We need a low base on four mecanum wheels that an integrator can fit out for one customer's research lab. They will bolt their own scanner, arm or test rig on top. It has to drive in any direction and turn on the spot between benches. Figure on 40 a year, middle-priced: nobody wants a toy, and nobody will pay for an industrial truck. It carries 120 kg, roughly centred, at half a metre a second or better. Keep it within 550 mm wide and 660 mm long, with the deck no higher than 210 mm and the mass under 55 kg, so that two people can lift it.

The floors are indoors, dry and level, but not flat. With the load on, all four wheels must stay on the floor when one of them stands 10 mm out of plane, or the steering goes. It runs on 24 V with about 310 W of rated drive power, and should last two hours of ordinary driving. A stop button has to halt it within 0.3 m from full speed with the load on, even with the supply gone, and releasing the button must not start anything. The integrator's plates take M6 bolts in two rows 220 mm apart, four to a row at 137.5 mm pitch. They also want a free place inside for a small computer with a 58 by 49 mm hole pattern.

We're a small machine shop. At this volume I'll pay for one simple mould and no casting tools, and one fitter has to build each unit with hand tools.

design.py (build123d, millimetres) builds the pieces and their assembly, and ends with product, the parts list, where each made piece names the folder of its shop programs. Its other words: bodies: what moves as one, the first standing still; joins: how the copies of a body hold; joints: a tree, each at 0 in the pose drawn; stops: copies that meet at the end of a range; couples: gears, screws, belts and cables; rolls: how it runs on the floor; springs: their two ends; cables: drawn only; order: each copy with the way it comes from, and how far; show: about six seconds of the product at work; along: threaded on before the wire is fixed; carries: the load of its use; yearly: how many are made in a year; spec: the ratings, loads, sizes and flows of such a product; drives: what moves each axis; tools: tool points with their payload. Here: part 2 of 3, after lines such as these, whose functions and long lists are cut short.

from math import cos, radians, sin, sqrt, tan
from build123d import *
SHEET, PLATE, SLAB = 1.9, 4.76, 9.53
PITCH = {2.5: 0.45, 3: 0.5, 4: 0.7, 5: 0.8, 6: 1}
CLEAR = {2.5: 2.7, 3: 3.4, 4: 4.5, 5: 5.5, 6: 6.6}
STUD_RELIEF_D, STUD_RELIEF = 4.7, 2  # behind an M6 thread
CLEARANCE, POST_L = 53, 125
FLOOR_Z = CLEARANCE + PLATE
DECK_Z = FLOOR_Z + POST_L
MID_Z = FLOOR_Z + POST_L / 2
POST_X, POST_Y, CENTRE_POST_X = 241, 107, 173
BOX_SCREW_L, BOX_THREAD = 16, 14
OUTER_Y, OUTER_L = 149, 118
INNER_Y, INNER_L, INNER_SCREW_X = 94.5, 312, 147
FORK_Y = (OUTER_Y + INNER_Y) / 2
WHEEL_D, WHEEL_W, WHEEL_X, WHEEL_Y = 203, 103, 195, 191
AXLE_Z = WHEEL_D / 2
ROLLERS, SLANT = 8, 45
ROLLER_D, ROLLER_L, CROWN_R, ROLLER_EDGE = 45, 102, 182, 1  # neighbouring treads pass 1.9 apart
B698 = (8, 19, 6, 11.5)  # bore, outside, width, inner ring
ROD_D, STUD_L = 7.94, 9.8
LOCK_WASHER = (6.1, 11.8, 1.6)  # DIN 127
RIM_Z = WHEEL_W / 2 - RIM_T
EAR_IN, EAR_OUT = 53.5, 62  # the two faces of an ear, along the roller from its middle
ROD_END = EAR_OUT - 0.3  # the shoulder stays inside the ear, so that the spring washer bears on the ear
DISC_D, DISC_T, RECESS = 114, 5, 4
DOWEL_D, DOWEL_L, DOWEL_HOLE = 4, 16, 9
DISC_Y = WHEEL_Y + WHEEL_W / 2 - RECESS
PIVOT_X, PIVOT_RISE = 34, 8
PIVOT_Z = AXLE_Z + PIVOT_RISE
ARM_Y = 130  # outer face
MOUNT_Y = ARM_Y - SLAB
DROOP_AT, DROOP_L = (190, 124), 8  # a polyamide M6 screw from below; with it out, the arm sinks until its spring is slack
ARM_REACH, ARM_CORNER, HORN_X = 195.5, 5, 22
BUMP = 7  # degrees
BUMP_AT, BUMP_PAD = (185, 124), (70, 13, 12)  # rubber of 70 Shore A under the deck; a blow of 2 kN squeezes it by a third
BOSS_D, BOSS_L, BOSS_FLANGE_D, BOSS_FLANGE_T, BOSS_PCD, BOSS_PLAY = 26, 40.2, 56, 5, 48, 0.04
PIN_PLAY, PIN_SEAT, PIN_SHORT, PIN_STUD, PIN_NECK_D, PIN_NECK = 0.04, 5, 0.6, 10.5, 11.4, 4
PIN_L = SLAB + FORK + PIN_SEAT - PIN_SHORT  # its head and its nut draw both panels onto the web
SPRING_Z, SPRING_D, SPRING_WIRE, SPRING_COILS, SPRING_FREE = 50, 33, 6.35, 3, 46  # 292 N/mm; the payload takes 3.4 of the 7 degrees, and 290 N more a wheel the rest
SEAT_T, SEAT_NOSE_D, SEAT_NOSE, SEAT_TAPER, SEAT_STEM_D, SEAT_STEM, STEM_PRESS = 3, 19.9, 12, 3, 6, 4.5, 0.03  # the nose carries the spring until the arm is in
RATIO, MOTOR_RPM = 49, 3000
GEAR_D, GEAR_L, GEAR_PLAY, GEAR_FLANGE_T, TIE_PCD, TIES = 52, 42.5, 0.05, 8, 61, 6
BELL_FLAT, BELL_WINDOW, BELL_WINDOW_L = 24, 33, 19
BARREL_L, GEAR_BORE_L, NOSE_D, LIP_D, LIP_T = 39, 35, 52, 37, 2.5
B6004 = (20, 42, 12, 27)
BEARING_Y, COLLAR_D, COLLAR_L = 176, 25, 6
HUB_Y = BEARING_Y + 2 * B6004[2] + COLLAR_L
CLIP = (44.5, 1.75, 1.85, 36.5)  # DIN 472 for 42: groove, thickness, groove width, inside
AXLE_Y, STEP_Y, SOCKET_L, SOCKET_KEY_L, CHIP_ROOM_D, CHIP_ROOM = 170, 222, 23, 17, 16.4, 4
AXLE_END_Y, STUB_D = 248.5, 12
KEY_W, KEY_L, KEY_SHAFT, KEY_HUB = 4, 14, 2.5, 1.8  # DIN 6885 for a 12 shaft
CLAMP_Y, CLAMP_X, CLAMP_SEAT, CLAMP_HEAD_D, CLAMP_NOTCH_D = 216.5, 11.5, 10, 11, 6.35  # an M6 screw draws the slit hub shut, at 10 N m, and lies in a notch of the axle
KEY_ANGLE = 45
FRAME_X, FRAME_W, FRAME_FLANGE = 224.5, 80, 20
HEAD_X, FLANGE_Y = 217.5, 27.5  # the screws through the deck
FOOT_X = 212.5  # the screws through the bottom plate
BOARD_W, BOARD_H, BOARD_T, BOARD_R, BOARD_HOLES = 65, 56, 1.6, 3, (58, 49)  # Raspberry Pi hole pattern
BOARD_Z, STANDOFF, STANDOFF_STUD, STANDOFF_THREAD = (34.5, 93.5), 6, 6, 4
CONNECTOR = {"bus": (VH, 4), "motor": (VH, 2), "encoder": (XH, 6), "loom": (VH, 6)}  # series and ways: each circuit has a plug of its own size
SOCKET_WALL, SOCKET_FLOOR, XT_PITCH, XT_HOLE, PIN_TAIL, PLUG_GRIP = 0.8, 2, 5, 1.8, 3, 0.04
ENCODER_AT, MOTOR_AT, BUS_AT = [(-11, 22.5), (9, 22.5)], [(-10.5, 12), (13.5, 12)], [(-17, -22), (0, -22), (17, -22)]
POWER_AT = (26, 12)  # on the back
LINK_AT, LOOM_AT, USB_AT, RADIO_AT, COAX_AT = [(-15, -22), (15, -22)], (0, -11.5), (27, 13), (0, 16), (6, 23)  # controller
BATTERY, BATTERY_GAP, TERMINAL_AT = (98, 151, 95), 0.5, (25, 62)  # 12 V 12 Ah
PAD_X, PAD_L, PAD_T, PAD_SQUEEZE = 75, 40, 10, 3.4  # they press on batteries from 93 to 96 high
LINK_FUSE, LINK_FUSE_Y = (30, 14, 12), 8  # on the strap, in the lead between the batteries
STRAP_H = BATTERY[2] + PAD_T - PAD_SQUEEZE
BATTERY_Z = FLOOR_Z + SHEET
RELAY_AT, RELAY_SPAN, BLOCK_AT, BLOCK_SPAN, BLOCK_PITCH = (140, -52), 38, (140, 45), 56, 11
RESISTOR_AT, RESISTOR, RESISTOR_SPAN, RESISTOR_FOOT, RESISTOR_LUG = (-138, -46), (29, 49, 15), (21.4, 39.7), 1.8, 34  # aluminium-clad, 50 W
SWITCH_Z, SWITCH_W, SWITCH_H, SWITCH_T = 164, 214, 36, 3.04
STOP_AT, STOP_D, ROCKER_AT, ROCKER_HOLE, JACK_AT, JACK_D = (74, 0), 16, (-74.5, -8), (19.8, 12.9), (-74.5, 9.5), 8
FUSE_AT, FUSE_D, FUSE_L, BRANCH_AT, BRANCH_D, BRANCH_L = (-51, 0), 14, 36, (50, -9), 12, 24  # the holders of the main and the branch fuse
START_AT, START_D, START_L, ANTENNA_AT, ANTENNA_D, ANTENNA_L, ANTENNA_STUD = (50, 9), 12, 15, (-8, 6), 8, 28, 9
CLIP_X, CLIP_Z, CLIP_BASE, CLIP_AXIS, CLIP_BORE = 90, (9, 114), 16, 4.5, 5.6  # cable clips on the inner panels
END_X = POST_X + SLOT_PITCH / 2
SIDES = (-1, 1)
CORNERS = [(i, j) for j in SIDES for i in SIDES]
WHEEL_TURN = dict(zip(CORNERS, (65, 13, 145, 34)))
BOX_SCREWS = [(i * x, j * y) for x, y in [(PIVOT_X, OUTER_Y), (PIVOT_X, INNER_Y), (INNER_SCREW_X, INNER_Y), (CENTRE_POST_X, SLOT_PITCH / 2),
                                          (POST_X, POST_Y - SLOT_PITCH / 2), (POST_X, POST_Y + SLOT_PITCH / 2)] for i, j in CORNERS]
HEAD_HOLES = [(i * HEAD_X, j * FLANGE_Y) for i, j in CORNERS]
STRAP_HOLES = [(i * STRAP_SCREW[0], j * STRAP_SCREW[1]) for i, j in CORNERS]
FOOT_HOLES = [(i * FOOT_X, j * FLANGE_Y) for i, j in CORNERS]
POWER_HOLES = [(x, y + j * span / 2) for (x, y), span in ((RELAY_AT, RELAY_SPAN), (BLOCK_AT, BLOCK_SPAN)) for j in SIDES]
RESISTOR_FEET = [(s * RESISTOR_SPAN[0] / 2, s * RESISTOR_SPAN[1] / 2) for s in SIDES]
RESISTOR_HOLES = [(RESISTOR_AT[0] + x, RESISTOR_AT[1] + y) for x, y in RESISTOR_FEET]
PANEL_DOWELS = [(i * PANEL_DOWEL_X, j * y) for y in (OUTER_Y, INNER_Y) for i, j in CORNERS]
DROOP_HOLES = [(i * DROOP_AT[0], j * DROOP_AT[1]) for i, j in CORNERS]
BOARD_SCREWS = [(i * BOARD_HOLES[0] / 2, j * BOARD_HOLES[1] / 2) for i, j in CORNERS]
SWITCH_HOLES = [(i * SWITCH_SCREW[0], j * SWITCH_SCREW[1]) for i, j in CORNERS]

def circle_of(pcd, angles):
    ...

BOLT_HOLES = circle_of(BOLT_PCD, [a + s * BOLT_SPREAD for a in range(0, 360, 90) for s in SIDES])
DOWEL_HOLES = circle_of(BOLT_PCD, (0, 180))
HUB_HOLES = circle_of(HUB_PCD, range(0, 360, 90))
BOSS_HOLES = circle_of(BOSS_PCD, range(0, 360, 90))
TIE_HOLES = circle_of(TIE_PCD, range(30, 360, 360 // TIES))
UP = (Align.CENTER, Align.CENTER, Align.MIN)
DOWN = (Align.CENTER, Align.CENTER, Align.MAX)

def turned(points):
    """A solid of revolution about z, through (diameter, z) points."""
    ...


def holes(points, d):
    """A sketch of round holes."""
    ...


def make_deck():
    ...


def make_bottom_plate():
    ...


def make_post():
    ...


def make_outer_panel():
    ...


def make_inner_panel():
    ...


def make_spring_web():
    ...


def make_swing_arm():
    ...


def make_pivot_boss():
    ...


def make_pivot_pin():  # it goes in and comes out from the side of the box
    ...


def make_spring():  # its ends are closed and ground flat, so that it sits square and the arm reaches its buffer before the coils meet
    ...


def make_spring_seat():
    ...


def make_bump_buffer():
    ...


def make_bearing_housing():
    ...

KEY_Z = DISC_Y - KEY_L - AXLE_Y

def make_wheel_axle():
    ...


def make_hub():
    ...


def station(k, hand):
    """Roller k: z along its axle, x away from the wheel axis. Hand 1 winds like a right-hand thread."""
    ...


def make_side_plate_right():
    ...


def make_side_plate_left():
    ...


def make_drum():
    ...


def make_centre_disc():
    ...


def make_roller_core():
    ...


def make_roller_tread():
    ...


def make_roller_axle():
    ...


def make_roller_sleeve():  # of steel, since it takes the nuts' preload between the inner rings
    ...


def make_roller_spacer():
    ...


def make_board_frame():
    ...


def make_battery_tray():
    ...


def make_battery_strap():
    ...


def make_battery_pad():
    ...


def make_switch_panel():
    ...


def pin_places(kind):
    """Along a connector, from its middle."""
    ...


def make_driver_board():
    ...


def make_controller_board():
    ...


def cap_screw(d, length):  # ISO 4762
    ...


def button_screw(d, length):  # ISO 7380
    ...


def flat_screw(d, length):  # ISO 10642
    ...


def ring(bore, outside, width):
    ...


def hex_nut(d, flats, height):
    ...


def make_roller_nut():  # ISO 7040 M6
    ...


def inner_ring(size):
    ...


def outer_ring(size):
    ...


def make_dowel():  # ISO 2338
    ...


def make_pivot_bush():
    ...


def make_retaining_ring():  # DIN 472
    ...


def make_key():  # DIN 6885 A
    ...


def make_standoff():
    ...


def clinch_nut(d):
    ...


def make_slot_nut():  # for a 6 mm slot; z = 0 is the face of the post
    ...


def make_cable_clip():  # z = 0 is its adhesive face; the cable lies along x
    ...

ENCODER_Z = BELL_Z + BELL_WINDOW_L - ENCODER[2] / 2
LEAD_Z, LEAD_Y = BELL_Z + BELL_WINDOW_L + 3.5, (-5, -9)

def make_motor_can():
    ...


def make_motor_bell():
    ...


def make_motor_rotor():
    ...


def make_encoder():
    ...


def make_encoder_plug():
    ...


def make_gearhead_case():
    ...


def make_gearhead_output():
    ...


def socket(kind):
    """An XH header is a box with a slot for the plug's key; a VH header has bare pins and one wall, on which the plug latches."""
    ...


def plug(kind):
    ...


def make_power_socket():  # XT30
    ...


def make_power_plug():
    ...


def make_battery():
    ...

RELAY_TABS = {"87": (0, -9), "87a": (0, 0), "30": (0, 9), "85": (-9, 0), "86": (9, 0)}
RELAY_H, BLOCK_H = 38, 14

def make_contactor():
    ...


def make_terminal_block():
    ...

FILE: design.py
def make_brake_resistor():
    width, length, height = RESISTOR
    with BuildPart() as resistor:
        with BuildSketch():
            RectangleRounded(width, length, 2)
            add(holes(RESISTOR_FEET, CLEAR[3]), mode=Mode.SUBTRACT)
        extrude(amount=RESISTOR_FOOT)
        Box(width / 2, length, height, align=UP)
        with Locations((0, 0, height / 2)):  # its two lugs
            Box(3, 2 * RESISTOR_LUG + 4, 1, align=DOWN)
    return resistor.part


def make_battery_fuse():  # z = 0 is its adhesive face; its leads leave along x
    with BuildPart() as holder:
        with BuildSketch():
            RectangleRounded(*LINK_FUSE[:2], 3)
        extrude(amount=LINK_FUSE[2])
        chamfer(holder.edges().group_by(Axis.Z)[-1], 1)
    return holder.part


def panel_part(outline, back):
    """A round panel part with z = 0 at the panel's face and two tabs behind it."""
    with BuildPart() as part:
        add(turned(outline))
        with Locations(*[(i * 2.5, 0, -back) for i in SIDES]):
            Box(0.6, 2.8, 5, align=DOWN)
    return part.part


def make_stop_button():
    return panel_part([(0, -22), (STOP_D - 1, -22), (STOP_D - 1, -10), (STOP_D, -10), (STOP_D, 0), (20, 0), (20, 3), (10.1, 3), (10.1, -6), (0, -6)], 22)


def make_stop_knob():
    return turned([(0, -3), (10, -3), (10, 6), (24, 6), (24, 10), (20, 13), (10, 14.5), (0, 14.5)])


def make_start_button():
    return panel_part([(0, -START_L), (START_D - 2, -START_L), (START_D - 2, -10), (START_D, -10), (START_D, 0), (START_D + 3, 0), (START_D + 3, 3), (8.1, 3), (8.1, -4), (0, -4)], START_L)


def make_start_cap():
    return turned([(0, -2), (8, -2), (8, 4.5), (7, 5), (0, 5)])


def make_antenna():
    return turned([(0, -ANTENNA_STUD), (ANTENNA_D, -ANTENNA_STUD), (ANTENNA_D, 0), (13, 0), (13, 5), (9, 8), (8, ANTENNA_L - 1), (6, ANTENNA_L), (0, ANTENNA_L)])


def fuse_holder(d, length):
    return panel_part([(0, -length), (d - 2, -length), (d - 2, -10), (d, -10), (d, 0), (d + 3, 0), (d + 3, 3), (d - 1, 3), (d - 1, 9), (0, 9)], length)


def make_charge_socket():  # for a 5.5 x 2.1 plug; its plastic body keeps the box off the battery's minus
    return turned([(0, -13), (6.5, -13), (6.5, -8), (JACK_D, -8), (JACK_D, 0), (10, 0), (10, 2), (5.6, 2), (5.6, -7), (2, -7), (2, 0), (0, 0)])


def make_main_switch():  # SWITCH rocker
    with BuildPart() as switch:
        Box(21, 15, 2, align=UP)
        Box(19, 12.7, 11, align=DOWN)
        with GridLocations(7, 0, 2, 1):
            Box(0.8, 4.8, 17.1, align=DOWN)
        with BuildSketch(Plane.XZ):
            Polygon((-8.3, 2), (8.3, 2), (8.3, 5), (-8.3, 3), align=None)
        extrude(amount=5, both=True)
    return switch.part


# ---------------------------------------------------------------- places
STANCE = Rot(0, 0, 90)  # places are in the rover's own axes, x to the rear and y to its right; it stands with its front toward -y
FLIP = Rot(180, 0, 0)
ENDS = (Location(), FLIP)
STATIONS = [(c, k) for c in CORNERS for k in range(ROLLERS)]
BOARDS = [(-1, 0), (1, 0), (1, 1)]  # end and level: two drivers, and the controller


def outward(x, y, z, i, j):
    """z along the axles, away from the middle; x toward the nearer end."""
    return Location(Plane((i * x, j * y, z), x_dir=(i, 0, 0), z_dir=(0, j, 0)))


def drive(c, y=MOUNT_Y):
    return outward(WHEEL_X, y, AXLE_Z, *c)


def pivot(c, y):
    return outward(PIVOT_X, y, PIVOT_Z, *c)


def arm_place(c):
    i, j = c
    return Location(Plane((i * PIVOT_X, j * (ARM_Y - SLAB / 2), PIVOT_Z), x_dir=(i, 0, 0), z_dir=(0, -i, 0)))


def spring_place(c, x):
    i, j = c
    return Pos(i * x, j * (ARM_Y - SLAB / 2), PIVOT_Z + SPRING_Z) * Rot(0, 90 * i, 0)


def wheel(c, y=WHEEL_Y):
    i, j = c
    return Pos(i * WHEEL_X, j * y, AXLE_Z) * Rot(0, -WHEEL_TURN[c], 0) * Rot(-90 * j, 0, 0)


def keyed(c, y):
    return wheel(c, y) * Rot(0, 0, KEY_ANGLE)


def roller(c, k):
    return wheel(c) * station(k, c[0] * c[1])


def side_place(j, y):
    return outward(0, y, MID_Z, -j, j)


def end_place(i, x, z):
    """Seen from outside that end: x to the right, y up."""
    return Location(Plane((i * x, 0, z), x_dir=(0, i, 0), z_dir=(i, 0, 0)))


def board_place(b):
    return end_place(b[0], FRAME_X + STANDOFF, FLOOR_Z + BOARD_Z[b[1]])


def on_board(b, at, z=0):
    return board_place(b) * Pos(*at, BOARD_T + z)


def behind_board(b, z=0):
    return board_place(b) * Pos(*POWER_AT, -z) * FLIP * Rot(0, 0, 90)


def on_panel(at, z=0):
    return end_place(1, END_X + SWITCH_T + z, SWITCH_Z) * Pos(*at)


def clip_place(i, j, z):
    return Pos(i * CLIP_X, j * (INNER_Y - SLAB / 2), FLOOR_Z + z) * Rot(90 * j, 0, 0)


def battery_place(i):
    return Pos(i * (BATTERY[0] + BATTERY_GAP) / 2, 0, BATTERY_Z)


DRIVERS, CONTROLLER = BOARDS[:2], BOARDS[2]
PLUGS = {"bus": [(b, BUS_AT[0]) for b in DRIVERS] + [(CONTROLLER, at) for at in LINK_AT], "motor": [(b, at) for b in DRIVERS for at in MOTOR_AT],
         "encoder": [(b, at) for b in DRIVERS for at in ENCODER_AT], "loom": [(CONTROLLER, LOOM_AT)]}
SOCKETS = {**PLUGS, "bus": PLUGS["bus"] + [(b, at) for b in DRIVERS for at in BUS_AT[1:]]}
CLIP_ROWS = [(1, CLIP_Z[0]), (1, CLIP_Z[1]), (-1, CLIP_Z[1])]  # side and height
LINK_FUSE_PLACE = Pos(0, LINK_FUSE_Y, BATTERY_Z + STRAP_H + SHEET)
FRAME_NUTS = [Pos(FOOT_X, j * FLANGE_Y, FLOOR_Z + SHEET) for j in SIDES] + [Pos(HEAD_X, j * FLANGE_Y, DECK_Z - SHEET) * FLIP for j in SIDES]
POSTS = [(i * POST_X, j * POST_Y) for i, j in CORNERS] + [(i * CENTRE_POST_X, 0) for i in SIDES]
RIGHT_HAND, LEFT_HAND = [c for c in CORNERS if c[0] == c[1]], [c for c in CORNERS if c[0] != c[1]]

if __name__ == "__main__":
    post, outer_panel, inner_panel, web = make_post(), make_outer_panel(), make_inner_panel(), make_spring_web()
    arm, boss, bush, pin, spring, seat, buffer = make_swing_arm(), make_pivot_boss(), make_pivot_bush(), make_pivot_pin(), make_spring(), make_spring_seat(), make_bump_buffer()
    can, bell, rotor, encoder, encoder_plug = make_motor_can(), make_motor_bell(), make_motor_rotor(), make_encoder(), make_encoder_plug()
    gear_case, gear_output, housing, clip = make_gearhead_case(), make_gearhead_output(), make_bearing_housing(), make_retaining_ring()
    axle, hub, key, axle_inner, axle_outer = make_wheel_axle(), make_hub(), make_key(), inner_ring(B6004), outer_ring(B6004)
    right_plate, left_plate, drum, disc, dowel = make_side_plate_right(), make_side_plate_left(), make_drum(), make_centre_disc(), make_dowel()
    core, tread, rod, spacer, nut = make_roller_core(), make_roller_tread(), make_roller_axle(), make_roller_spacer(), make_roller_nut()
    sleeve = make_roller_sleeve()
    roller_inner, roller_outer, lock_washer = inner_ring(B698), outer_ring(B698), ring(*LOCK_WASHER)
    frame, driver, standoff, battery, slot_nut = make_board_frame(), make_driver_board(), make_standoff(), make_battery(), make_slot_nut()
    sockets, plugs = {kind: socket(kind) for kind in CONNECTOR}, {kind: plug(kind) for kind in CONNECTOR}
    power_socket, power_plug = make_power_socket(), make_power_plug()
    deck_screw, floor_screw, droop_screw = flat_screw(5, BOX_SCREW_L), button_screw(5, BOX_SCREW_L), cap_screw(6, DROOP_L)
    boss_screw, tie_screw, clamp_screw = cap_screw(4, 12), cap_screw(4, 55), cap_screw(6, 25)
    disc_screw, plate_screw, hub_screw, board_screw = cap_screw(5, 30), cap_screw(5, 25), cap_screw(5, 12), cap_screw(2.5, 5)
    foot_screw, head_screw, short_screw, resistor_screw = button_screw(3, 10), flat_screw(3, 10), button_screw(4, 8), button_screw(3, 6)
    frame_nut, pivot_nut, standoff_nut, pad, cable_clip = clinch_nut(3), clinch_nut(6), hex_nut(2.5, 5, 2), make_battery_pad(), make_cable_clip()
    axle_bearings = (BEARING_Y, HUB_Y - B6004[2])
    assembly = Compound(children=[
        STANCE * Pos(0, 0, CLEARANCE) * make_bottom_plate(),  # Bottom plate-1
        STANCE * Pos(0, 0, DECK_Z) * make_deck(),  # Deck-1
        *[STANCE * Pos(x, y, FLOOR_Z) * post for x, y in POSTS],  # Post
        *[STANCE * side_place(j, OUTER_Y) * outer_panel for j in SIDES],  # Outer panel
        *[STANCE * side_place(j, INNER_Y) * inner_panel for j in SIDES],  # Inner panel
        *[STANCE * Location(Plane((0, j * FORK_Y, MID_Z), x_dir=(0, j, 0), z_dir=(j, 0, 0))) * web for j in SIDES],  # Spring web
        *[STANCE * Pos(x, y, CLEARANCE) * dowel for x, y in PANEL_DOWELS],  # Panel dowel
        *[STANCE * Pos(x, y, DECK_Z + PLATE) * deck_screw for x, y in BOX_SCREWS],  # Deck screw
        *[STANCE * Pos(x, y, CLEARANCE) * FLIP * floor_screw for x, y in BOX_SCREWS],  # Bottom screw
        *[STANCE * arm_place(c) * arm for c in CORNERS],  # Swing arm
        *[STANCE * pivot(c, MOUNT_Y) * boss for c in CORNERS],  # Pivot boss
        *[STANCE * pivot(c, MOUNT_Y - BOSS_FLANGE_T) * Pos(x, y) * FLIP * boss_screw for c in CORNERS for x, y in BOSS_HOLES],  # Boss screw
        *[STANCE * pivot(c, FORK_Y) * end * Pos(0, 0, BOSS_L / 2) * bush for c in CORNERS for end in ENDS],  # Pivot bush
        *[STANCE * pivot(c, OUTER_Y + SLAB / 2) * pin for c in CORNERS],  # Pivot pin
        *[STANCE * pivot(c, INNER_Y - SLAB / 2) * FLIP * pivot_nut for c in CORNERS],  # Pivot nut
        *[STANCE * spring_place(c, SLAB / 2 + SEAT_T) * spring for c in CORNERS],  # Spring
        *[STANCE * place * seat for c in CORNERS for place in (spring_place(c, SLAB / 2), spring_place(c, PIVOT_X + HORN_X) * FLIP)],  # Spring seat
        *[STANCE * Pos(x, y, CLEARANCE) * FLIP * droop_screw for x, y in DROOP_HOLES],  # Droop buffer
        *[STANCE * Pos(i * BUMP_AT[0], j * BUMP_AT[1], DECK_Z) * FLIP * buffer for i, j in CORNERS],  # Bump buffer
        *[STANCE * drive(c) * can for c in CORNERS],  # Motor stator
        *[STANCE * drive(c) * bell for c in CORNERS],  # Motor end bell
        *[STANCE * drive(c) * rotor for c in CORNERS],  # Motor rotor
        *[STANCE * drive(c) * encoder for c in CORNERS],  # Encoder
        *[STANCE * drive(c) * encoder_plug for c in CORNERS],  # Encoder plug
        *[STANCE * drive(c) * gear_case for c in CORNERS],  # Gearhead case
        *[STANCE * keyed(c, MOUNT_Y) * gear_output for c in CORNERS],  # Gearhead output
        *[STANCE * drive(c, ARM_Y) * housing for c in CORNERS],  # Bearing housing
        *[STANCE * drive(c, ARM_Y + BARREL_L) * Pos(x, y) * tie_screw for c in CORNERS for x, y in TIE_HOLES],  # Tie screw
        *[STANCE * drive(c, BEARING_Y - CLIP[1]) * clip for c in CORNERS],  # Retaining ring
        *[STANCE * drive(c, y) * axle_outer for c in CORNERS for y in axle_bearings],  # Axle bearing outer
        *[STANCE * drive(c, y) * axle_inner for c in CORNERS for y in axle_bearings],  # Axle bearing inner
        *[STANCE * keyed(c, AXLE_Y) * axle for c in CORNERS],  # Wheel axle
        *[STANCE * keyed(c, AXLE_Y + KEY_Z) * Pos(STUB_D / 2 - KEY_SHAFT, 0) * key for c in CORNERS],  # Key
        *[STANCE * keyed(c, HUB_Y) * hub for c in CORNERS],  # Hub
        *[STANCE * keyed(c, CLAMP_Y) * Pos(-CLAMP_X, CLAMP_SEAT) * Rot(-90, 0, 0) * clamp_screw for c in CORNERS],  # Clamp screw
        *[STANCE * wheel(c) * drum for c in CORNERS],  # Drum
        *[STANCE * wheel(c) * end * right_plate for c in RIGHT_HAND for end in ENDS],  # Side plate right
        *[STANCE * wheel(c) * end * left_plate for c in LEFT_HAND for end in ENDS],  # Side plate left
        *[STANCE * wheel(c) * end * Pos(x, y, RIM_Z - DOWEL_L / 2) * dowel for c in CORNERS for end in ENDS for x, y in DOWEL_HOLES],  # Dowel
        *[STANCE * wheel(c, DISC_Y) * disc for c in CORNERS],  # Centre disc
        *[STANCE * wheel(c, DISC_Y + DISC_T) * Pos(x, y) * disc_screw for c in CORNERS for x, y in BOLT_HOLES],  # Disc screw
        *[STANCE * wheel(c, DISC_Y + DISC_T) * Pos(x, y) * hub_screw for c in CORNERS for x, y in HUB_HOLES],  # Hub screw
        *[STANCE * wheel(c) * FLIP * Pos(x, y, WHEEL_W / 2 - RECESS) * plate_screw for c in CORNERS for x, y in BOLT_HOLES],  # Plate screw
        *[STANCE * roller(c, k) * core for c, k in STATIONS],  # Roller core
        *[STANCE * roller(c, k) * tread for c, k in STATIONS],  # Roller tread
        *[STANCE * roller(c, k) * rod for c, k in STATIONS],  # Roller axle
        *[STANCE * roller(c, k) * sleeve for c, k in STATIONS],  # Roller sleeve
        *[STANCE * roller(c, k) * end * Pos(0, 0, ROLLER_L / 2 - B698[2]) * roller_outer for c, k in STATIONS for end in ENDS],  # Roller bearing outer
        *[STANCE * roller(c, k) * end * Pos(0, 0, ROLLER_L / 2 - B698[2]) * roller_inner for c, k in STATIONS for end in ENDS],  # Roller bearing inner
        *[STANCE * roller(c, k) * end * Pos(0, 0, ROLLER_L / 2) * spacer for c, k in STATIONS for end in ENDS],  # Roller spacer
        *[STANCE * roller(c, k) * end * Pos(0, 0, EAR_OUT) * lock_washer for c, k in STATIONS for end in ENDS],  # Lock washer
        *[STANCE * roller(c, k) * end * Pos(0, 0, EAR_OUT + LOCK_WASHER[2]) * nut for c, k in STATIONS for end in ENDS],  # Roller nut
        *[STANCE * Rot(0, 0, 90 - 90 * i) * Pos(FRAME_X, 0, FLOOR_Z) * frame for i in SIDES],  # Board frame
        *[STANCE * Pos(x, y, CLEARANCE) * FLIP * foot_screw for x, y in FOOT_HOLES],  # Foot screw
        *[STANCE * Rot(0, 0, 90 - 90 * i) * place * frame_nut for i in SIDES for place in FRAME_NUTS],  # Clinch nut
        *[STANCE * Pos(x, y, DECK_Z + PLATE) * head_screw for x, y in HEAD_HOLES],  # Head screw
        *[STANCE * board_place(b) * Pos(u, v, -STANDOFF) * standoff for b in BOARDS for u, v in BOARD_SCREWS],  # Standoff
        *[STANCE * board_place(b) * Pos(u, v, -STANDOFF - SHEET) * FLIP * standoff_nut for b in BOARDS for u, v in BOARD_SCREWS],  # Standoff nut
        *[STANCE * board_place(b) * driver for b in DRIVERS],  # Driver board
        STANCE * board_place(CONTROLLER) * make_controller_board(),  # Controller board-1
        *[STANCE * on_board(b, at) * board_screw for b in BOARDS for at in BOARD_SCREWS],  # Board screw
        *[STANCE * on_board(b, at) * sockets["bus"] for b, at in SOCKETS["bus"]],  # Socket four
        *[STANCE * on_board(b, at, SOCKET_FLOOR) * plugs["bus"] for b, at in PLUGS["bus"]],  # Plug four
        *[STANCE * on_board(b, at) * sockets["motor"] for b, at in SOCKETS["motor"]],  # Socket two
        *[STANCE * on_board(b, at, SOCKET_FLOOR) * plugs["motor"] for b, at in PLUGS["motor"]],  # Plug two
        *[STANCE * on_board(b, at) * sockets["encoder"] for b, at in SOCKETS["encoder"]],  # Signal socket
        *[STANCE * on_board(b, at, SOCKET_FLOOR) * plugs["encoder"] for b, at in PLUGS["encoder"]],  # Signal plug
        *[STANCE * on_board(b, at) * sockets["loom"] for b, at in SOCKETS["loom"]],  # Socket six
        *[STANCE * on_board(b, at, SOCKET_FLOOR) * plugs["loom"] for b, at in PLUGS["loom"]],  # Plug six
        *[STANCE * behind_board(b) * power_socket for b in DRIVERS],  # Power socket
        *[STANCE * behind_board(b, 3) * power_plug for b in DRIVERS],  # Power plug
        STANCE * Pos(0, 0, FLOOR_Z) * make_battery_tray(),  # Battery tray-1
        *[STANCE * battery_place(i) * battery for i in SIDES],  # Battery
        *[STANCE * Pos(i * PAD_X, 0, BATTERY_Z + STRAP_H - PAD_T) * pad for i in SIDES],  # Battery pad
        STANCE * Pos(0, 0, BATTERY_Z) * make_battery_strap(),  # Battery strap-1
        *[STANCE * Pos(x, y, BATTERY_Z + SHEET) * short_screw for x, y in STRAP_HOLES],  # Strap screw
        STANCE * LINK_FUSE_PLACE * make_battery_fuse(),  # Battery fuse-1
        STANCE * Pos(*RELAY_AT, FLOOR_Z) * make_contactor(),  # Contactor-1
        STANCE * Pos(*BLOCK_AT, FLOOR_Z) * make_terminal_block(),  # Terminal block-1
        *[STANCE * Pos(x, y, FLOOR_Z + 4) * short_screw for x, y in POWER_HOLES],  # Power screw
        STANCE * Pos(*RESISTOR_AT, FLOOR_Z) * make_brake_resistor(),  # Brake resistor-1
        *[STANCE * Pos(x, y, FLOOR_Z + RESISTOR_FOOT) * resistor_screw for x, y in RESISTOR_HOLES],  # Resistor screw
        *[STANCE * clip_place(i, j, z) * cable_clip for j, z in CLIP_ROWS for i in SIDES],  # Cable clip
        STANCE * on_panel((0, 0), -SWITCH_T) * make_switch_panel(),  # Switch panel-1
        *[STANCE * on_panel(at, -SWITCH_T) * slot_nut for at in SWITCH_HOLES],  # Slot nut
        *[STANCE * on_panel(at) * short_screw for at in SWITCH_HOLES],  # Panel screw
        STANCE * on_panel(ROCKER_AT) * make_main_switch(),  # Main switch-1
        STANCE * on_panel(STOP_AT) * make_stop_button(),  # Stop button-1
        STANCE * on_panel(STOP_AT) * make_stop_knob(),  # Stop knob-1
        STANCE * on_panel(STOP_AT, -SWITCH_T - 3) * hex_nut(STOP_D, 19, 3),  # Stop nut-1
        STANCE * on_panel(START_AT) * make_start_button(),  # Start button-1
        STANCE * on_panel(START_AT) * make_start_cap(),  # Start cap-1
        STANCE * on_panel(START_AT, -SWITCH_T - 3) * hex_nut(START_D, 14, 3),  # Start nut-1
        STANCE * on_panel(ANTENNA_AT) * make_antenna(),  # Antenna-1
        STANCE * on_panel(ANTENNA_AT, -SWITCH_T - 4) * hex_nut(ANTENNA_D, 13, 4),  # Antenna nut-1
        STANCE * on_panel(FUSE_AT) * fuse_holder(FUSE_D, FUSE_L),  # Fuse holder-1
        STANCE * on_panel(FUSE_AT, -SWITCH_T - 3) * hex_nut(FUSE_D, 17, 3),  # Fuse nut-1
        STANCE * on_panel(BRANCH_AT) * fuse_holder(BRANCH_D, BRANCH_L),  # Branch fuse holder-1
        STANCE * on_panel(BRANCH_AT, -SWITCH_T - 3) * hex_nut(BRANCH_D, 14, 3),  # Branch fuse nut-1
        STANCE * on_panel(JACK_AT) * make_charge_socket(),  # Charge socket-1
        STANCE * on_panel(JACK_AT, -SWITCH_T - 4) * hex_nut(JACK_D, 13, 4),  # Socket nut-1
    ])


# ---------------------------------------------------------------- the product
NAMES = dict(zip(CORNERS, ("front left", "rear left", "front right", "rear right")))
TOP, BELOW = [0, 0, 1], [0, 0, -1]


def spot(place, point=(0, 0, 0)):
    return [round(v, 3) for v in (place * Pos(*point)).position]


def way(place, direction=(0, 0, 1)):
    return [round(v, 6) for v in (place * Pos(*direction)).position - place.position]


def stood(vector):
    """From the rover's own axes to those of the floor."""
    return [round(v, 6) + 0 for v in (STANCE * Pos(*vector)).position]


def copies(piece, n=0, each=1):
    """The n-th set of a piece that comes in sets of so many."""
    return [f"{piece}-{n * each + k + 1}" for k in range(each)]


def of(n, **counts):
    return [name for piece, each in counts.items() for name in copies(piece.replace("_", " "), n, each)]


def put(names, direction=None, travel=20):
    return {"put": names, "from": stood(direction), "travel": travel} if direction else {"put": names}


def back(direction):
    return [-v for v in direction]


def side_plates(c):
    hand, wheels = ("right", RIGHT_HAND) if c in RIGHT_HAND else ("left", LEFT_HAND)
    return copies(f"Side plate {hand}", wheels.index(c), 2)


bodies, joints, joins, stops, couples, springs, drives, order = {"chassis": ["Bottom plate-1"]}, [], [], [], [], [], [], []

for n, c in enumerate(CORNERS):
    (i, j), name = c, NAMES[c]
    out, inward, centre = [0, j, 0], [0, -j, 0], spot(wheel(c))
    arm_body, wheel_body, rotor_body = f"{name} arm", f"{name} wheel", f"{name} rotor"
    bodies[arm_body] = of(n, Swing_arm=1, Pivot_boss=1, Boss_screw=4, Pivot_bush=2, Motor_stator=1, Motor_end_bell=1, Encoder=1, Encoder_plug=1, Gearhead_case=1,
                          Bearing_housing=1, Tie_screw=TIES, Retaining_ring=1, Axle_bearing_outer=2) + copies("Spring seat", n, 2)[1:]
    bodies[wheel_body] = side_plates(c) + of(n, Gearhead_output=1, Axle_bearing_inner=2, Wheel_axle=1, Key=1, Hub=1, Clamp_screw=1, Drum=1, Dowel=4, Centre_disc=1,
                                             Disc_screw=8, Hub_screw=4, Plate_screw=8, Roller_axle=ROLLERS, Roller_sleeve=ROLLERS, Roller_bearing_inner=2 * ROLLERS,
                                             Roller_spacer=2 * ROLLERS, Lock_washer=2 * ROLLERS, Roller_nut=2 * ROLLERS)
    bodies[rotor_body] = of(n, Motor_rotor=1)
    joints += [{"name": arm_body, "type": "hinge", "on": "chassis", "moves": arm_body, "at": stood(spot(pivot(c, FORK_Y))), "axis": stood((0, -i, 0)), "range": [0, BUMP]},
               {"name": wheel_body, "type": "hinge", "on": arm_body, "moves": wheel_body, "at": stood(centre), "axis": stood((0, 1, 0))},
               {"name": rotor_body, "type": "hinge", "on": arm_body, "moves": rotor_body, "at": stood(spot(drive(c))), "axis": stood((0, 1, 0))}]
    stops += [{"joint": arm_body, "at": 0, "between": of(n, Swing_arm=1, Droop_buffer=1)}, {"joint": arm_body, "at": BUMP, "between": of(n, Swing_arm=1, Bump_buffer=1)}]
    couples += [{"follows": rotor_body, "drive": wheel_body, "ratio": RATIO, "between": of(n, Motor_rotor=1, Gearhead_output=1), "unit": True}]
    springs += [{"copy": f"Spring-{n + 1}", "from": ["chassis", stood(spot(spring_place(c, SLAB / 2 + SEAT_T)))],
                 "to": [arm_body, stood(spot(spring_place(c, PIVOT_X + HORN_X - SEAT_T)))]}]
    # 0.19 N m at 3.2 A and 0.38 N m at the 6 A where the driver chops, through 49:1 at 80%. The four wheels pull 290 N rated and 580 N peak;
    # laden, 0.5 m/s2 on a level floor takes 135 N, and a 10 degree ramp 335 N.
    drives += [{"joint": wheel_body, "by": of(n, Motor_stator=1, Motor_rotor=1), "rated": 7.4, "peak": 14.8, "speed": MOTOR_RPM * 6 // RATIO, "brake": False}]
    joins += [[f"Pivot boss-{n + 1}", bush_copy, "press"] for bush_copy in copies("Pivot bush", n, 2)]
    joins += [[f"Wheel axle-{n + 1}", ring_copy, "press"] for ring_copy in copies("Axle bearing inner", n, 2)]
    joins += [[f"Drum-{n + 1}", dowel_copy, "press"] for dowel_copy in copies("Dowel", n, 4)]
    joins += [[*of(n, Encoder_plug=1, Encoder=1), "press"]]  # a plug with a friction lock
    joins += [[*of(n, Retaining_ring=1, Bearing_housing=1), "snap"], [*of(n, Hub=1, Wheel_axle=1), "clamp"], [f"Bump buffer-{n + 1}", "Deck-1", "glue"]]
    joins += [[seat_copy, holder, "press"] for seat_copy, holder in zip(copies("Spring seat", n, 2), (f"Spring web-{n // 2 + 1}", f"Swing arm-{n + 1}"))]
    joins += [[f"Pivot nut-{n + 1}", f"Inner panel-{n // 2 + 1}", "press"]]

    dowels, plates = copies("Dowel", n, 4), side_plates(c)
    wheel_steps = [put(of(n, Drum=1)), put(dowels[:2], out), put(dowels[2:], inward), put(plates[:1], out), put(plates[1:], inward),
                   put(of(n, Plate_screw=8), inward, 35), put(of(n, Centre_disc=1), out), put(of(n, Disc_screw=8), out, 40)]
    for k in range(ROLLERS):
        r, place, roller_body = n * ROLLERS + k, roller(c, k), f"{name} roller {k + 1}"
        ways = way(place), back(way(place))
        bodies[roller_body] = of(r, Roller_tread=1, Roller_core=1, Roller_bearing_outer=2)
        joints += [{"name": roller_body, "type": "hinge", "on": wheel_body, "moves": roller_body, "at": stood(spot(place)), "axis": stood(ways[0])}]
        joins += [[*of(r, Roller_tread=1, Roller_core=1), "overmould"], *[[f"Roller core-{r + 1}", ring_copy, "press"] for ring_copy in copies("Roller bearing outer", r, 2)]]
        order += [{"group": roller_body, "steps": [put(of(r, Roller_core=1)), put(of(r, Roller_tread=1), ways[0], 110),  # moulded on the core
                                                   put(of(2 * r, Roller_bearing_outer=1, Roller_bearing_inner=1), ways[0], 10), put(of(r, Roller_sleeve=1), ways[1], 100),
                                                   put(of(2 * r + 1, Roller_bearing_outer=1, Roller_bearing_inner=1), ways[1], 10),
                                                   *[put(of(2 * r + e, Roller_spacer=1), ways[e], 5) for e in (0, 1)]]}]
        wheel_steps += [put(["@" + roller_body], way(place, (1, 0, 0)), 50), put(of(r, Roller_axle=1), ways[0], 155),
                        *[put(of(2 * r + e, **{piece: 1}), ways[e], 25) for piece in ("Lock_washer", "Roller_nut") for e in (0, 1)]]
    bushes = copies("Pivot bush", n, 2)
    order += [
        {"group": wheel_body, "steps": wheel_steps},
        {"group": f"{name} axle", "steps": [put(of(n, Wheel_axle=1)), *[put(of(2 * n + e, Axle_bearing_outer=1, Axle_bearing_inner=1), w, 60) for e, w in enumerate((inward, out))]]},
        {"group": f"{name} housing", "steps": [put(of(n, Bearing_housing=1)), put([f"@{name} axle"], inward, 125), put(of(n, Retaining_ring=1), inward, 50)]},
        {"group": f"{name} boss", "steps": [put(of(n, Pivot_boss=1)), put(bushes[:1], out), put(bushes[1:], inward)]},
        {"group": arm_body, "steps": [
            put(of(n, Swing_arm=1)), put([f"@{name} boss"], inward, 30), put(of(n, Boss_screw=4), inward), put(copies("Spring seat", n, 2)[1:], [-i, 0, 0], 10),
            put(of(n, Gearhead_case=1, Gearhead_output=1, Motor_stator=1, Motor_end_bell=1, Motor_rotor=1, Encoder=1), inward, 75),
            put([f"@{name} housing"], out, 65), put(of(n, Tie_screw=TIES), out, 60), put(of(n, Key=1), way(keyed(c, 0), (1, 0, 0)), 10),
            put(of(n, Hub=1), out, 50), put(of(n, Clamp_screw=1), way(keyed(c, 0), (0, 1, 0)), 40)]}]

bodies["stop knob"], bodies["start cap"] = ["Stop knob-1"], ["Start cap-1"]
joints += [{"name": "stop", "type": "slide", "on": "chassis", "moves": "stop knob", "at": stood(spot(on_panel(STOP_AT))), "axis": stood((-1, 0, 0)), "range": [0, 3],
            "holds_by": ["Stop knob-1", "Stop button-1"]},
           {"name": "start", "type": "slide", "on": "chassis", "moves": "start cap", "at": stood(spot(on_panel(START_AT))), "axis": stood((-1, 0, 0)), "range": [0, 2],
            "holds_by": ["Start cap-1", "Start button-1"]}]
BOARD_COPIES = dict(zip(BOARDS, ("Driver board-1", "Driver board-2", "Controller board-1")))
CONNECTOR_NAMES = {"bus": ("Socket four", "Plug four"), "motor": ("Socket two", "Plug two"), "encoder": ("Signal socket", "Signal plug"), "loom": ("Socket six", "Plug six")}
plug_steps = []
for b, board_copy in BOARD_COPIES.items():
    outside, board_steps = [b[0], 0, 0], [put([board_copy])]
    for kind, (socket_name, plug_name) in CONNECTOR_NAMES.items():
        mine = [n + 1 for n, (where, _) in enumerate(SOCKETS[kind]) if where == b]
        plugged = [n for n in mine if n <= len(PLUGS[kind])]
        joins += [[f"{socket_name}-{n}", board_copy, "solder"] for n in mine]
        joins += [[f"{plug_name}-{n}", f"{socket_name}-{n}", "press"] for n in plugged]  # a plug latches
        if mine:
            board_steps += [put([f"{socket_name}-{n}" for n in mine], outside, 10)]
            plug_steps += [put([f"{plug_name}-{n}" for n in plugged], outside, 10)]
    if b in DRIVERS:
        n = DRIVERS.index(b)
        joins += [[f"Power socket-{n + 1}", board_copy, "solder"], [*of(n, Power_plug=1, Power_socket=1), "press"]]
        board_steps += [put(of(n, Power_socket=1), back(outside), 10)]
        plug_steps += [put(of(n, Power_plug=1), back(outside), 25)]
    order += [{"group": board_copy[:-2].lower() + f" {BOARDS.index(b) + 1}", "steps": board_steps}]
joins += [[stuck, "Battery strap-1", "glue"] for stuck in [*copies("Battery pad", 0, 2), "Battery fuse-1"]] + [["Main switch-1", "Switch panel-1", "snap"]]
joins += [[clip_copy, f"Inner panel-{SIDES.index(j) + 1}", "glue"] for n, (j, _) in enumerate(CLIP_ROWS) for clip_copy in copies("Cable clip", n, 2)]
joins += [["Bottom plate-1", dowel_copy, "press"] for dowel_copy in copies("Panel dowel", 0, 8)]
joins += [[nut_copy, f"Board frame-{n + 1}", "press"] for n in (0, 1) for nut_copy in copies("Clinch nut", n, 4)]

REAR, FRONT = [1, 0, 0], [-1, 0, 0]
for n, i in enumerate(SIDES):
    mine = [k for k, b in enumerate(BOARDS) if b[0] == i]
    order += [{"group": f"frame {n + 1}", "steps": [put(of(n, Board_frame=1)), put(of(2 * n, Clinch_nut=2), TOP, 10), put(of(2 * n + 1, Clinch_nut=2), BELOW, 10),
                                                    *[step for k in mine for step in (put(of(k, Standoff=4), [i, 0, 0]), put(of(k, Standoff_nut=4), [-i, 0, 0], 6))]]}]
for n, j in enumerate(SIDES):
    order += [{"group": f"web {n + 1}", "steps": [put(of(n, Spring_web=1)), *[put(copies("Spring seat", 2 * n + e, 2)[:1], [i, 0, 0], 10) for e, i in enumerate(SIDES)]]},
              {"group": f"fork {n + 1}", "steps": [put(of(n, Inner_panel=1)), put(of(n, Pivot_nut=2), [0, -j, 0], 10), put([f"@web {n + 1}"], [0, j, 0]), put(of(n, Outer_panel=1), [0, j, 0])]}]
# The pivot pins, the screws of wheels, drives and box, and the nuts of the standoffs, take medium thread locker
order += [
    {"group": "switch panel", "steps": [
        put(["Switch panel-1"]), put(["Main switch-1", "Fuse holder-1", "Branch fuse holder-1", "Charge socket-1", "Antenna-1"], REAR, 45),
        put(["Fuse nut-1", "Branch fuse nut-1", "Socket nut-1", "Antenna nut-1"], FRONT, 45), put(["Start button-1", "Start cap-1"], REAR, 35), put(["Start nut-1"], FRONT, 45),
        put(["Stop button-1", "Stop knob-1"], REAR, 35), put(["Stop nut-1"], FRONT, 45)]},
    {"group": "strap", "steps": [put(["Battery strap-1"]), put(copies("Battery pad", 0, 2), BELOW, 100), put(["Battery fuse-1"], TOP)]},
    {"group": "deck", "steps": [put(["Deck-1"]), put(copies("Bump buffer", 0, 4), BELOW)]},
    put(["Bottom plate-1"]), put(copies("Panel dowel", 0, 8), TOP), put(["@fork 1"], TOP), put(["@fork 2"], TOP), put(copies("Bottom screw", 0, 12), BELOW),
    # An arm slides in along the bottom plate with its spring slack; after the pin, the screw from below lifts it and gives the spring its 220 N of preload
    *[step for n, (i, j) in enumerate(CORNERS) for step in (
        put(of(n, Spring=1), [i, 0, 0], 60), put([f"@{NAMES[i, j]} arm"], [i, 0, 0], 260), put(of(n, Pivot_pin=1), [0, j, 0], 75), put(of(n, Droop_buffer=1), BELOW))],
    put(copies("Post", 0, 6), TOP, 130), put(copies("Bottom screw", 1, 12), BELOW),
    put(["@frame 1"], TOP, 130), put(["@frame 2"], TOP, 130), put(copies("Foot screw", 0, 4), BELOW),
    *[put(copies("Cable clip", n, 2), [0, -j, 0]) for n, (j, _) in enumerate(CLIP_ROWS)],
    *[step for n, (b, board_copy) in enumerate(BOARD_COPIES.items()) for step in (
        put([f"@{board_copy[:-2].lower()} {n + 1}"], [b[0], 0, 0], 40), put(of(n, Board_screw=4), [b[0], 0, 0]))],
    put(["Contactor-1", "Terminal block-1", "Brake resistor-1"], TOP, 130), put(copies("Power screw", 0, 4) + copies("Resistor screw", 0, 2), TOP),
    put(["Battery tray-1"], TOP, 130), put(copies("Battery", 0, 2), TOP, 130), put(["@strap"], TOP, 130), put(copies("Strap screw", 0, 4), TOP),
    *plug_steps, *[put(of(n, Encoder_plug=1), [i, 0, 0], 10) for n, (i, _) in enumerate(CORNERS)],
    put(copies("Slot nut", 0, 2), TOP, 40), put(copies("Slot nut", 1, 2), TOP, 40), put(["@switch panel"], REAR, 50), put(copies("Panel screw", 0, 4), REAR),
    put(["@deck"], TOP), put(copies("Deck screw", 0, 24), TOP), put(copies("Head screw", 0, 4), TOP),
    *[step for n, c in enumerate(CORNERS) for step in (put([f"@{NAMES[c]} wheel"], [0, c[1], 0], 115), put(of(n, Hub_screw=4), [0, c[1], 0]))],
]

# ---------------------------------------------------------------- wiring
RED, BLACK, SHEATH, SHRINK = "red plastic", "black plastic", "#56608a plastic", "dark grey plastic"
BUS_CORES = ("green plastic", RED, "white plastic", BLACK)
THIN, SIGNAL, MOTOR_WIRE, POWER_WIRE, MAIN_WIRE, BUS_D = 1.3, 1.8, 2, 2.6, 3.4, 5.5  # AWG 26, 20, 18, 14, 12, and four cores in a sheath
COAX_D, SHRINK_D = 1.1, 6.5


def wire(d, finish, points, start="chassis"):
    """A lead through points, whose first two move with the body that it starts on."""
    p = [Vector(*stood(q)) for q in points]
    ways = [(p[min(k + 1, len(p) - 1)] - p[k]).normalized() if k == 0 else (p[k] - p[k - 1]).normalized() if k == len(p) - 1
            else ((p[k] - p[k - 1]).normalized() + (p[k + 1] - p[k]).normalized()).normalized() for k in range(len(p))]
    return {"d": d, "finish": finish, "through": [[start if k < 2 else "chassis", [round(v, 1) for v in p[k]], [round(v, 2) for v in ways[k]]] for k in range(len(p))]}


def into(b, at, kind, pin, lead_in=7):
    """The last two points of a lead that ends in a plug on a board."""
    (*_, plug_height, _, _), _ = CONNECTOR[kind]
    return [spot(on_board(b, at, SOCKET_FLOOR + plug_height + z), (pin_places(kind)[pin], 0, 0)) for z in (lead_in, 0)]


def twisted(points, phase, lay=44):
    """One core of a twisted pair along a path."""
    path = Spline(*points)
    steps = round(4 * path.length / lay)
    turn = lambda k: Plane(path @ (k / steps), x_dir=(path % (k / steps)).cross(Vector(0.3, 0, 1)), z_dir=path % (k / steps))
    return [tuple(turn(k).from_local_coords(circle_of(POWER_WIRE + 0.2, [phase + 90 * k])[0])) for k in range(steps + 1)]


def tab(place, x, y, z, out=8):
    """The first two points of a lead that starts on a terminal, leaving it along the terminal's z."""
    return [spot(place, (x, y, z)), spot(place, (x, y, z + out))]


def block_tab(row, way_number):
    return tab(Pos(*BLOCK_AT, FLOOR_Z), row * BLOCK_PITCH / 2, (way_number - 1.5) * BLOCK_PITCH, BLOCK_H, 14)


def relay_tab(number):
    return tab(Pos(*RELAY_AT, FLOOR_Z), *RELAY_TABS[number], RELAY_H, 14)


def battery_tab(i, pole):
    return [spot(battery_place(i), (pole * TERMINAL_AT[0], TERMINAL_AT[1] - y, BATTERY[2] + 3.6 + z)) for y, z in ((8, 0), (20, 2))]


def panel_tab(at, dy, depth, out=8):
    return tab(on_panel(at), dy, 0, -depth, -out)


def via(*points):
    """Points of a cable's way, with heights above the bottom plate."""
    return [(x, y, FLOOR_Z + z) for x, y, z in points]


def clipped(row, beside=0):
    """A cable's way through a row of clips, from the front."""
    return [spot(clip_place(i, *CLIP_ROWS[row]), (x, beside, CLIP_AXIS)) for i in SIDES for x in (-CLIP_BASE / 2, 0, CLIP_BASE / 2)]


cables = []
for c in CORNERS:
    i, j = c
    b, right, body = DRIVERS[i > 0], i == j, f"{NAMES[c]} arm"
    arch = 24 if right else 8
    for pin in range(4):  # encoder: 5 V, A, B, ground
        first = [spot(drive(c), (BELL_FLAT + x, (pin - 1.5) * 2.5, ENCODER_Z)) for x in (4, 12)]
        last = into(b, ENCODER_AT[right], "encoder", pin + 1)
        z = first[0][2]
        cables += [wire(THIN, BLACK, first + [(i * (244 + 2 * pin), j * 58, z + arch / 3 - 2), (i * (253 + 2 * pin), j * 43, z + arch),
                                              (i * (254 + pin), last[0][1] + j * 9, last[0][2] + arch / 7)] + last, body)]
    for pin, finish in enumerate((RED, BLACK)):  # motor
        first = [spot(drive(c), (BELL_FLAT + x, LEAD_Y[pin], LEAD_Z)) for x in (-2, 14)]
        last = into(b, MOTOR_AT[right], "motor", pin)
        z = first[0][2]
        cables += [wire(MOTOR_WIRE, finish, first + [(i * 251, j * 65, z + arch / 2 - 3), (i * 262, j * 45, z + arch - 3),
                                                     (i * 262, last[0][1] + j * 12, last[0][2] + arch / 2 - 2 * pin)] + last, body)]
for pin, finish in enumerate((RED, BLACK)):  # motor supply of the two drivers
    pole = 2 * pin + 1
    ends = [[spot(behind_board(b, 15 + z), ((pin - 0.5) * XT_PITCH, 0, 0)) for z in (8, 0)] for b in DRIVERS]
    cables += [wire(POWER_WIRE, finish, block_tab(-1, pole) + via((131, 58 + 16 * pin, 70), (120, 78 + 4 * pin, 103 + 4 * pin)) + clipped(1, (pin - 0.5) * POWER_WIRE)[::-1]
                    + twisted(via((-130, 82, 115), (-172, 72, 114), (-198, 50, 102), (-205, 30, 80), (-205, 2, 69), (-200, -20, 66)), 180 * pin)
                    + via((-191 - 3 * pin, -33 - 3 * pin, 60), (-193, -33 - 2 * pin, ends[0][0][2] - FLOOR_Z + 1)) + ends[0]),
               wire(POWER_WIRE, finish, block_tab(1, pole) + via((156, 38 + 5 * pin, 44 + 5 * pin), (185, 30 + 2 * pin, 44 + 5 * pin)) + ends[1])]
BUS_WAY = (via((-249, 27, 5), (-244, 46, 4.5), (-230, 70, 4), (-205, 81, 3.5), (-160, 84, 3.5), (-125, 85, 6)) + clipped(0)
           + via((106, 85, 10), (117, 85, 18), (122, 84, 34), (120, 74, 60), (138, 47, 78), (175, 44, 76), (215, 45, 72), (243, 45, 70)))
cables += [wire(BUS_D, SHEATH, BUS_WAY), wire(SHRINK_D, SHRINK, BUS_WAY[:2])]
for pin, finish in enumerate(BUS_CORES):  # bus: data, run rail, clock, ground
    across, up = (SIGNAL * (k - 0.5) for k in divmod(pin, 2))
    front, rear = into(DRIVERS[0], BUS_AT[0], "bus", pin, 6), into(DRIVERS[1], BUS_AT[0], "bus", pin)
    cables += [wire(SIGNAL, finish, front[::-1] + via((-256, front[0][1] / 2 + 7, 8 + up), (-254 + across, 20, 5 + up), (-249 + across, 27, 5 + up))),
               wire(SIGNAL, finish, via((243, 45 - across, 70 + up), (252, 44 - across, 70 + up), (262 - pin, 33, 70 + up)) + into(CONTROLLER, LINK_AT[1], "bus", pin)),
               wire(SIGNAL, finish, into(CONTROLLER, LINK_AT[0], "bus", pin)[::-1] + via((266, rear[0][1], 64), (271, rear[0][1], 42), (265, rear[0][1], 19)) + rear)]
for pin, (finish, start) in enumerate(((RED, relay_tab("87a") + via((139, -55, 70), (130, -72, 100))), (BLACK, block_tab(-1, 2) + via((127, 30, 55), (120, -25, 85), (120, -68, 107))))):  # brake resistor
    lug = tab(Pos(*RESISTOR_AT, FLOOR_Z), 0, (2 * pin - 1) * RESISTOR_LUG, RESISTOR[2] / 2, 14)
    cables += [wire(POWER_WIRE, finish, start + via((112, -84, 112.5 + 3 * pin)) + clipped(2, (0.5 - pin) * POWER_WIRE)[::-1]
                    + via((-112, -84, 112 + 3 * pin), (-132, -81 + 12 * pin, 95 + 3 * pin), (-138, -80 + 58 * pin, 52)) + lug[::-1])]
FUSE_IN, FUSE_OUT = [panel_tab(FUSE_AT, dy, FUSE_L + 5) for dy in (2.5, -2.5)]
BRANCH_IN, BRANCH_OUT = [panel_tab(BRANCH_AT, dy, BRANCH_L + 5) for dy in (2.5, -2.5)]
STOP_IN, STOP_OUT = [panel_tab(STOP_AT, dy, 27, 6) for dy in (2.5, -2.5)]
START_IN, START_OUT = [panel_tab(START_AT, dy, START_L + 5, 6) for dy in (2.5, -2.5)]
LOOM = [into(CONTROLLER, LOOM_AT, "loom", pin) for pin in range(6)]  # supply, ground, coil, run rail, from the stop, to the stop
cables += [wire(MAIN_WIRE, RED, battery_tab(i, -i) + via((i * 29, 31, 108), (i * 32, 18, 111)) + [spot(LINK_FUSE_PLACE, (i * (LINK_FUSE[0] / 2 + x), 0, LINK_FUSE[2] / 2)) for x in (7, 0)])
           for i in SIDES]
cables += [
    wire(MAIN_WIRE, RED, battery_tab(1, 1) + via((86, 32, 107), (108, 27, 110), (126, -5, 112), (145, -36, 110), (175, -47, 107)) + FUSE_IN[::-1]),
    wire(MAIN_WIRE, BLACK, battery_tab(-1, -1) + via((-64, 32, 109), (-35, 36, 118), (60, 40, 118), (105, 45, 108), (126, 52, 65)) + block_tab(-1, 2)[::-1]),
    wire(MAIN_WIRE, RED, FUSE_OUT + via((170, -56, 108), (146, -60, 90)) + relay_tab("87")[::-1]),
    wire(MAIN_WIRE, RED, relay_tab("30") + via((138, -28, 65), (136, 0, 63), (135, 22, 47)) + block_tab(-1, 0)[::-1]),
    wire(POWER_WIRE, RED, FUSE_OUT + via((193, -47, 114), (189, -25, 117), (189, 22, 114), (198, 47, 104)) + BRANCH_IN[::-1]),
    wire(SIGNAL, RED, BRANCH_OUT + via((207, 37, 101), (199, 15, 110), (198, -30, 113), (201, -55, 115), (212, -68, 107)) + panel_tab(ROCKER_AT, 3.5, 17.1)[::-1]),
    wire(SIGNAL, RED, panel_tab(ROCKER_AT, -3.5, 17.1, 5) + via((227, -74, 95), (228, -64, 91), (235, -52, 86), (246, -43, 84), (258, -24, 83)) + LOOM[0]),
    wire(SIGNAL, BLACK, block_tab(1, 2) + via((146, 30, 57), (150, -15, 69), (170, -38, 73), (215, -44, 78), (247, -44, 79), (262, -22, 80)) + LOOM[1]),
    wire(SIGNAL, BLACK, relay_tab("85") + via((133, -30, 73), (148, 15, 77), (175, 34, 82), (215, 44, 79), (247, 45, 77), (267, 24, 78), (263, 3, 81)) + LOOM[2]),
    wire(SIGNAL, RED, START_OUT + via((218, 45, 110), (217, 43, 101), (222, 43, 89), (246, 43, 80), (264, 22, 80)) + LOOM[3]),
    wire(SIGNAL, RED, STOP_OUT + via((215, 66, 102), (217, 58, 95), (228, 49, 88), (246, 43, 83), (261, 23, 82)) + LOOM[4]),
    wire(SIGNAL, RED, STOP_IN + via((213, 73, 101), (216, 63, 93), (230, 53, 88), (246, 46, 85), (258, 25, 84)) + LOOM[5]),
    wire(SIGNAL, RED, STOP_OUT + via((214, 66, 110), (214, 58, 114)) + START_IN[::-1]),
    wire(SIGNAL, RED, START_OUT + via((205, 48, 119), (170, 36, 114), (153, 15, 100), (150, -30, 85)) + relay_tab("86")[::-1]),
    wire(SIGNAL, RED, panel_tab(JACK_AT, 2, 13) + via((212, -66, 118), (200, -45, 119), (196, 10, 116), (203, 36, 105)) + BRANCH_OUT[::-1]),
    wire(SIGNAL, BLACK, panel_tab(JACK_AT, -2, 13) + via((200, -72, 117), (162, -50, 118), (145, -10, 110), (144, 35, 70)) + block_tab(1, 2)[::-1]),
    wire(COAX_D, BLACK, panel_tab(ANTENNA_AT, 0, ANTENNA_STUD, 2) + [spot(on_board(CONTROLLER, COAX_AT, z), (x, y, 0)) for x, y, z in ((-11, -3, 7), (-5, 0, 4.5), (0, 0, 3.8))]),
]


def made(folder, material="aluminium 6061-T6", finish="aluminium", **more):
    return {"folder": folder, "material": material, "finish": finish, **more}


def bought(name, finish, material=None, grams=None, **more):
    return {"bought": name, "finish": finish, **({"material": material} if material else {}), **({"grams": grams} if grams else {}), **more}


def thread(male, d, start, end, pitch=None):
    return {"male": male, "d": d, "pitch": pitch or PITCH[d], "from": list(start), "to": list(end)}


def panel_nut(d, height, grams):
    return bought(f"panel nut M{d}x1", "nickel", "brass", grams, threads=[thread(False, d, (0, 0, 0), (0, 0, height), 1)])


DARK, STEEL, BENT, TOUGH = "blackened steel", "stainless steel", "aluminium 5052-H32", "alloy steel 42CrMo4"
GEARMOTOR = "brushed DC motor 24 V 60 W 3000 rpm with planetary gearbox 49:1 and 500-line open-collector encoder"
STOP = "emergency stop button 16 mm, latching, 1 NC, 24 V 3 A"
START = "push button 12 mm, momentary, 1 NO, 24 V 1 A"
product = {
    "name": "Mecanum wheel research rover, 120 kg payload",
    "yearly": 40,
    "pieces": {
        "Bottom plate": made("bottom_plate", BENT),
        "Deck": made("deck", BENT),
        "Post": made("post", "aluminium 6063-T6"),
        "Outer panel": made("outer_panel"),
        "Inner panel": made("inner_panel"),
        "Spring web": made("spring_web"),
        "Swing arm": made("swing_arm"),
        "Pivot boss": made("pivot_boss"),
        "Pivot pin": made("pivot_pin", TOUGH, DARK, threads=[thread(True, 6, (0, 0, -PIN_L - STUD_RELIEF), (0, 0, -PIN_L - PIN_STUD))]),
        "Spring": made("spring", "spring steel", DARK),
        "Spring seat": made("spring_seat"),
        "Bump buffer": made("bump_buffer", "rubber NR", "black rubber"),
        "Bearing housing": made("bearing_housing"),
        "Wheel axle": made("wheel_axle", TOUGH, "nickel"),
        "Hub": made("hub", "steel C45", DARK),
        "Drum": made("drum"),
        "Side plate right": made("side_plate_right"),
        "Side plate left": made("side_plate_left"),
        "Centre disc": made("centre_disc"),
        "Roller core": made("roller_core"),
        "Roller tread": made("roller_tread", "TPU", "#cfc000 plastic"),
        "Roller axle": made("roller_axle", "stainless steel 303", STEEL, threads=[thread(True, 6, (0, 0, s * (ROD_END + STUD_RELIEF)), (0, 0, s * (ROD_END + STUD_L))) for s in SIDES]),
        "Roller sleeve": made("roller_sleeve", "stainless steel 304", STEEL),
        "Roller spacer": made("roller_spacer", "stainless steel 303", STEEL),
        "Board frame": made("board_frame", BENT),
        "Battery tray": made("battery_tray", BENT),
        "Battery strap": made("battery_strap", BENT),
        "Battery pad": made("battery_pad", "foam", "black rubber"),
        "Switch panel": made("switch_panel"),
        "Driver board": made("driver_board", "FR4", "green plastic"),
        "Controller board": made("controller_board", "FR4", "green plastic"),
        "Deck screw": bought(f"ISO10642 M5x{BOX_SCREW_L}", DARK),
        "Bottom screw": bought(f"ISO7380 M5x{BOX_SCREW_L}", DARK),
        "Boss screw": bought("ISO4762 M4x12", DARK),
        "Pivot nut": bought("CLINCH M6", "zinc steel"),
        "Tie screw": bought("ISO4762 M4x55", DARK),
        "Clamp screw": bought("ISO4762 M6x25", DARK),
        "Disc screw": bought("ISO4762 M5x30", DARK),
        "Plate screw": bought("ISO4762 M5x25", DARK),
        "Hub screw": bought("ISO4762 M5x12", DARK),
        "Foot screw": bought("ISO7380 M3x10", DARK),
        "Resistor screw": bought("ISO7380 M3x6", DARK),
        "Head screw": bought("ISO10642 M3x10", DARK),
        "Clinch nut": bought("CLINCH M3", "zinc steel"),
        "Standoff nut": bought("ISO4032 M2.5", "zinc steel"),
        "Board screw": bought("ISO4762 M2.5x5", DARK),
        "Strap screw": bought("ISO7380 M4x8", DARK),
        "Power screw": bought("ISO7380 M4x8", DARK),
        "Panel screw": bought("ISO7380 M4x8", DARK),
        "Roller nut": bought("ISO7040 M6", STEEL),
        "Socket nut": bought("ISO4035 M8x1", STEEL),
        "Antenna nut": bought("ISO4035 M8x1", STEEL),
        "Dowel": bought(f"ISO2338 {DOWEL_D}x{DOWEL_L}", STEEL),
        "Panel dowel": bought(f"ISO2338 {DOWEL_D}x{DOWEL_L}", STEEL),
        "Lock washer": bought("spring lock washer DIN 127 M6", DARK, "spring steel", 0.8),
        "Retaining ring": bought("internal retaining ring DIN 472 42 x 1.75", DARK, "spring steel", 5.4, flexible=True),
        "Key": bought(f"parallel key DIN 6885 A {KEY_W} x {KEY_W} x {KEY_L}", "steel", "steel", 1.7),
        "Pivot bush": bought("flanged sintered bronze bush ISO 2795 12 x 16 x 20", "bronze", "sintered bronze", 13),
        "Droop buffer": bought(f"polyamide socket cap screw M6 x {DROOP_L}", "black plastic", "PA6", 0.7, threads=[thread(True, 6, (0, 0, 0), (0, 0, -DROOP_L))]),
        "Axle bearing outer": bought("BEARING 6004", "steel"),
        "Axle bearing inner": bought("BEARING 6004", "steel"),
        "Roller bearing outer": bought("BEARING 698", "steel"),
        "Roller bearing inner": bought("BEARING 698", "steel"),
        "Motor stator": bought(GEARMOTOR, "black paint", "steel", 300),
        "Motor end bell": bought(GEARMOTOR, "aluminium", "aluminium", 170),
        "Motor rotor": bought(GEARMOTOR, "copper", "steel", 280),
        "Encoder": bought(GEARMOTOR, "black plastic", "PC", 20),
        "Gearhead case": bought(GEARMOTOR, "steel", "steel", 480, threads=[thread(False, 4, (x, y, 0), (x, y, -GEAR_FLANGE_T)) for x, y in TIE_HOLES]),
        "Gearhead output": bought(GEARMOTOR, "steel", "steel", 220),
        "Encoder plug": bought("crimp plug 4-pin 2.5 mm", "white plastic", "PA6", 1),
        "Socket four": bought("board header JST VH 4-pin 10 A", "white plastic", "PA6", 1.5),
        "Plug four": bought("crimp plug JST VH 4-pin 10 A", "white plastic", "PA6", 1.5),
        "Socket two": bought("board header JST VH 2-pin 10 A", "white plastic", "PA6", 0.8),
        "Plug two": bought("crimp plug JST VH 2-pin 10 A", "white plastic", "PA6", 0.8),
        "Signal socket": bought("board header JST XH 6-pin 3 A", "white plastic", "PA6", 0.7),
        "Signal plug": bought("crimp plug JST XH 6-pin 3 A", "white plastic", "PA6", 0.6),
        "Socket six": bought("board header JST VH 6-pin 10 A", "white plastic", "PA6", 2.2),
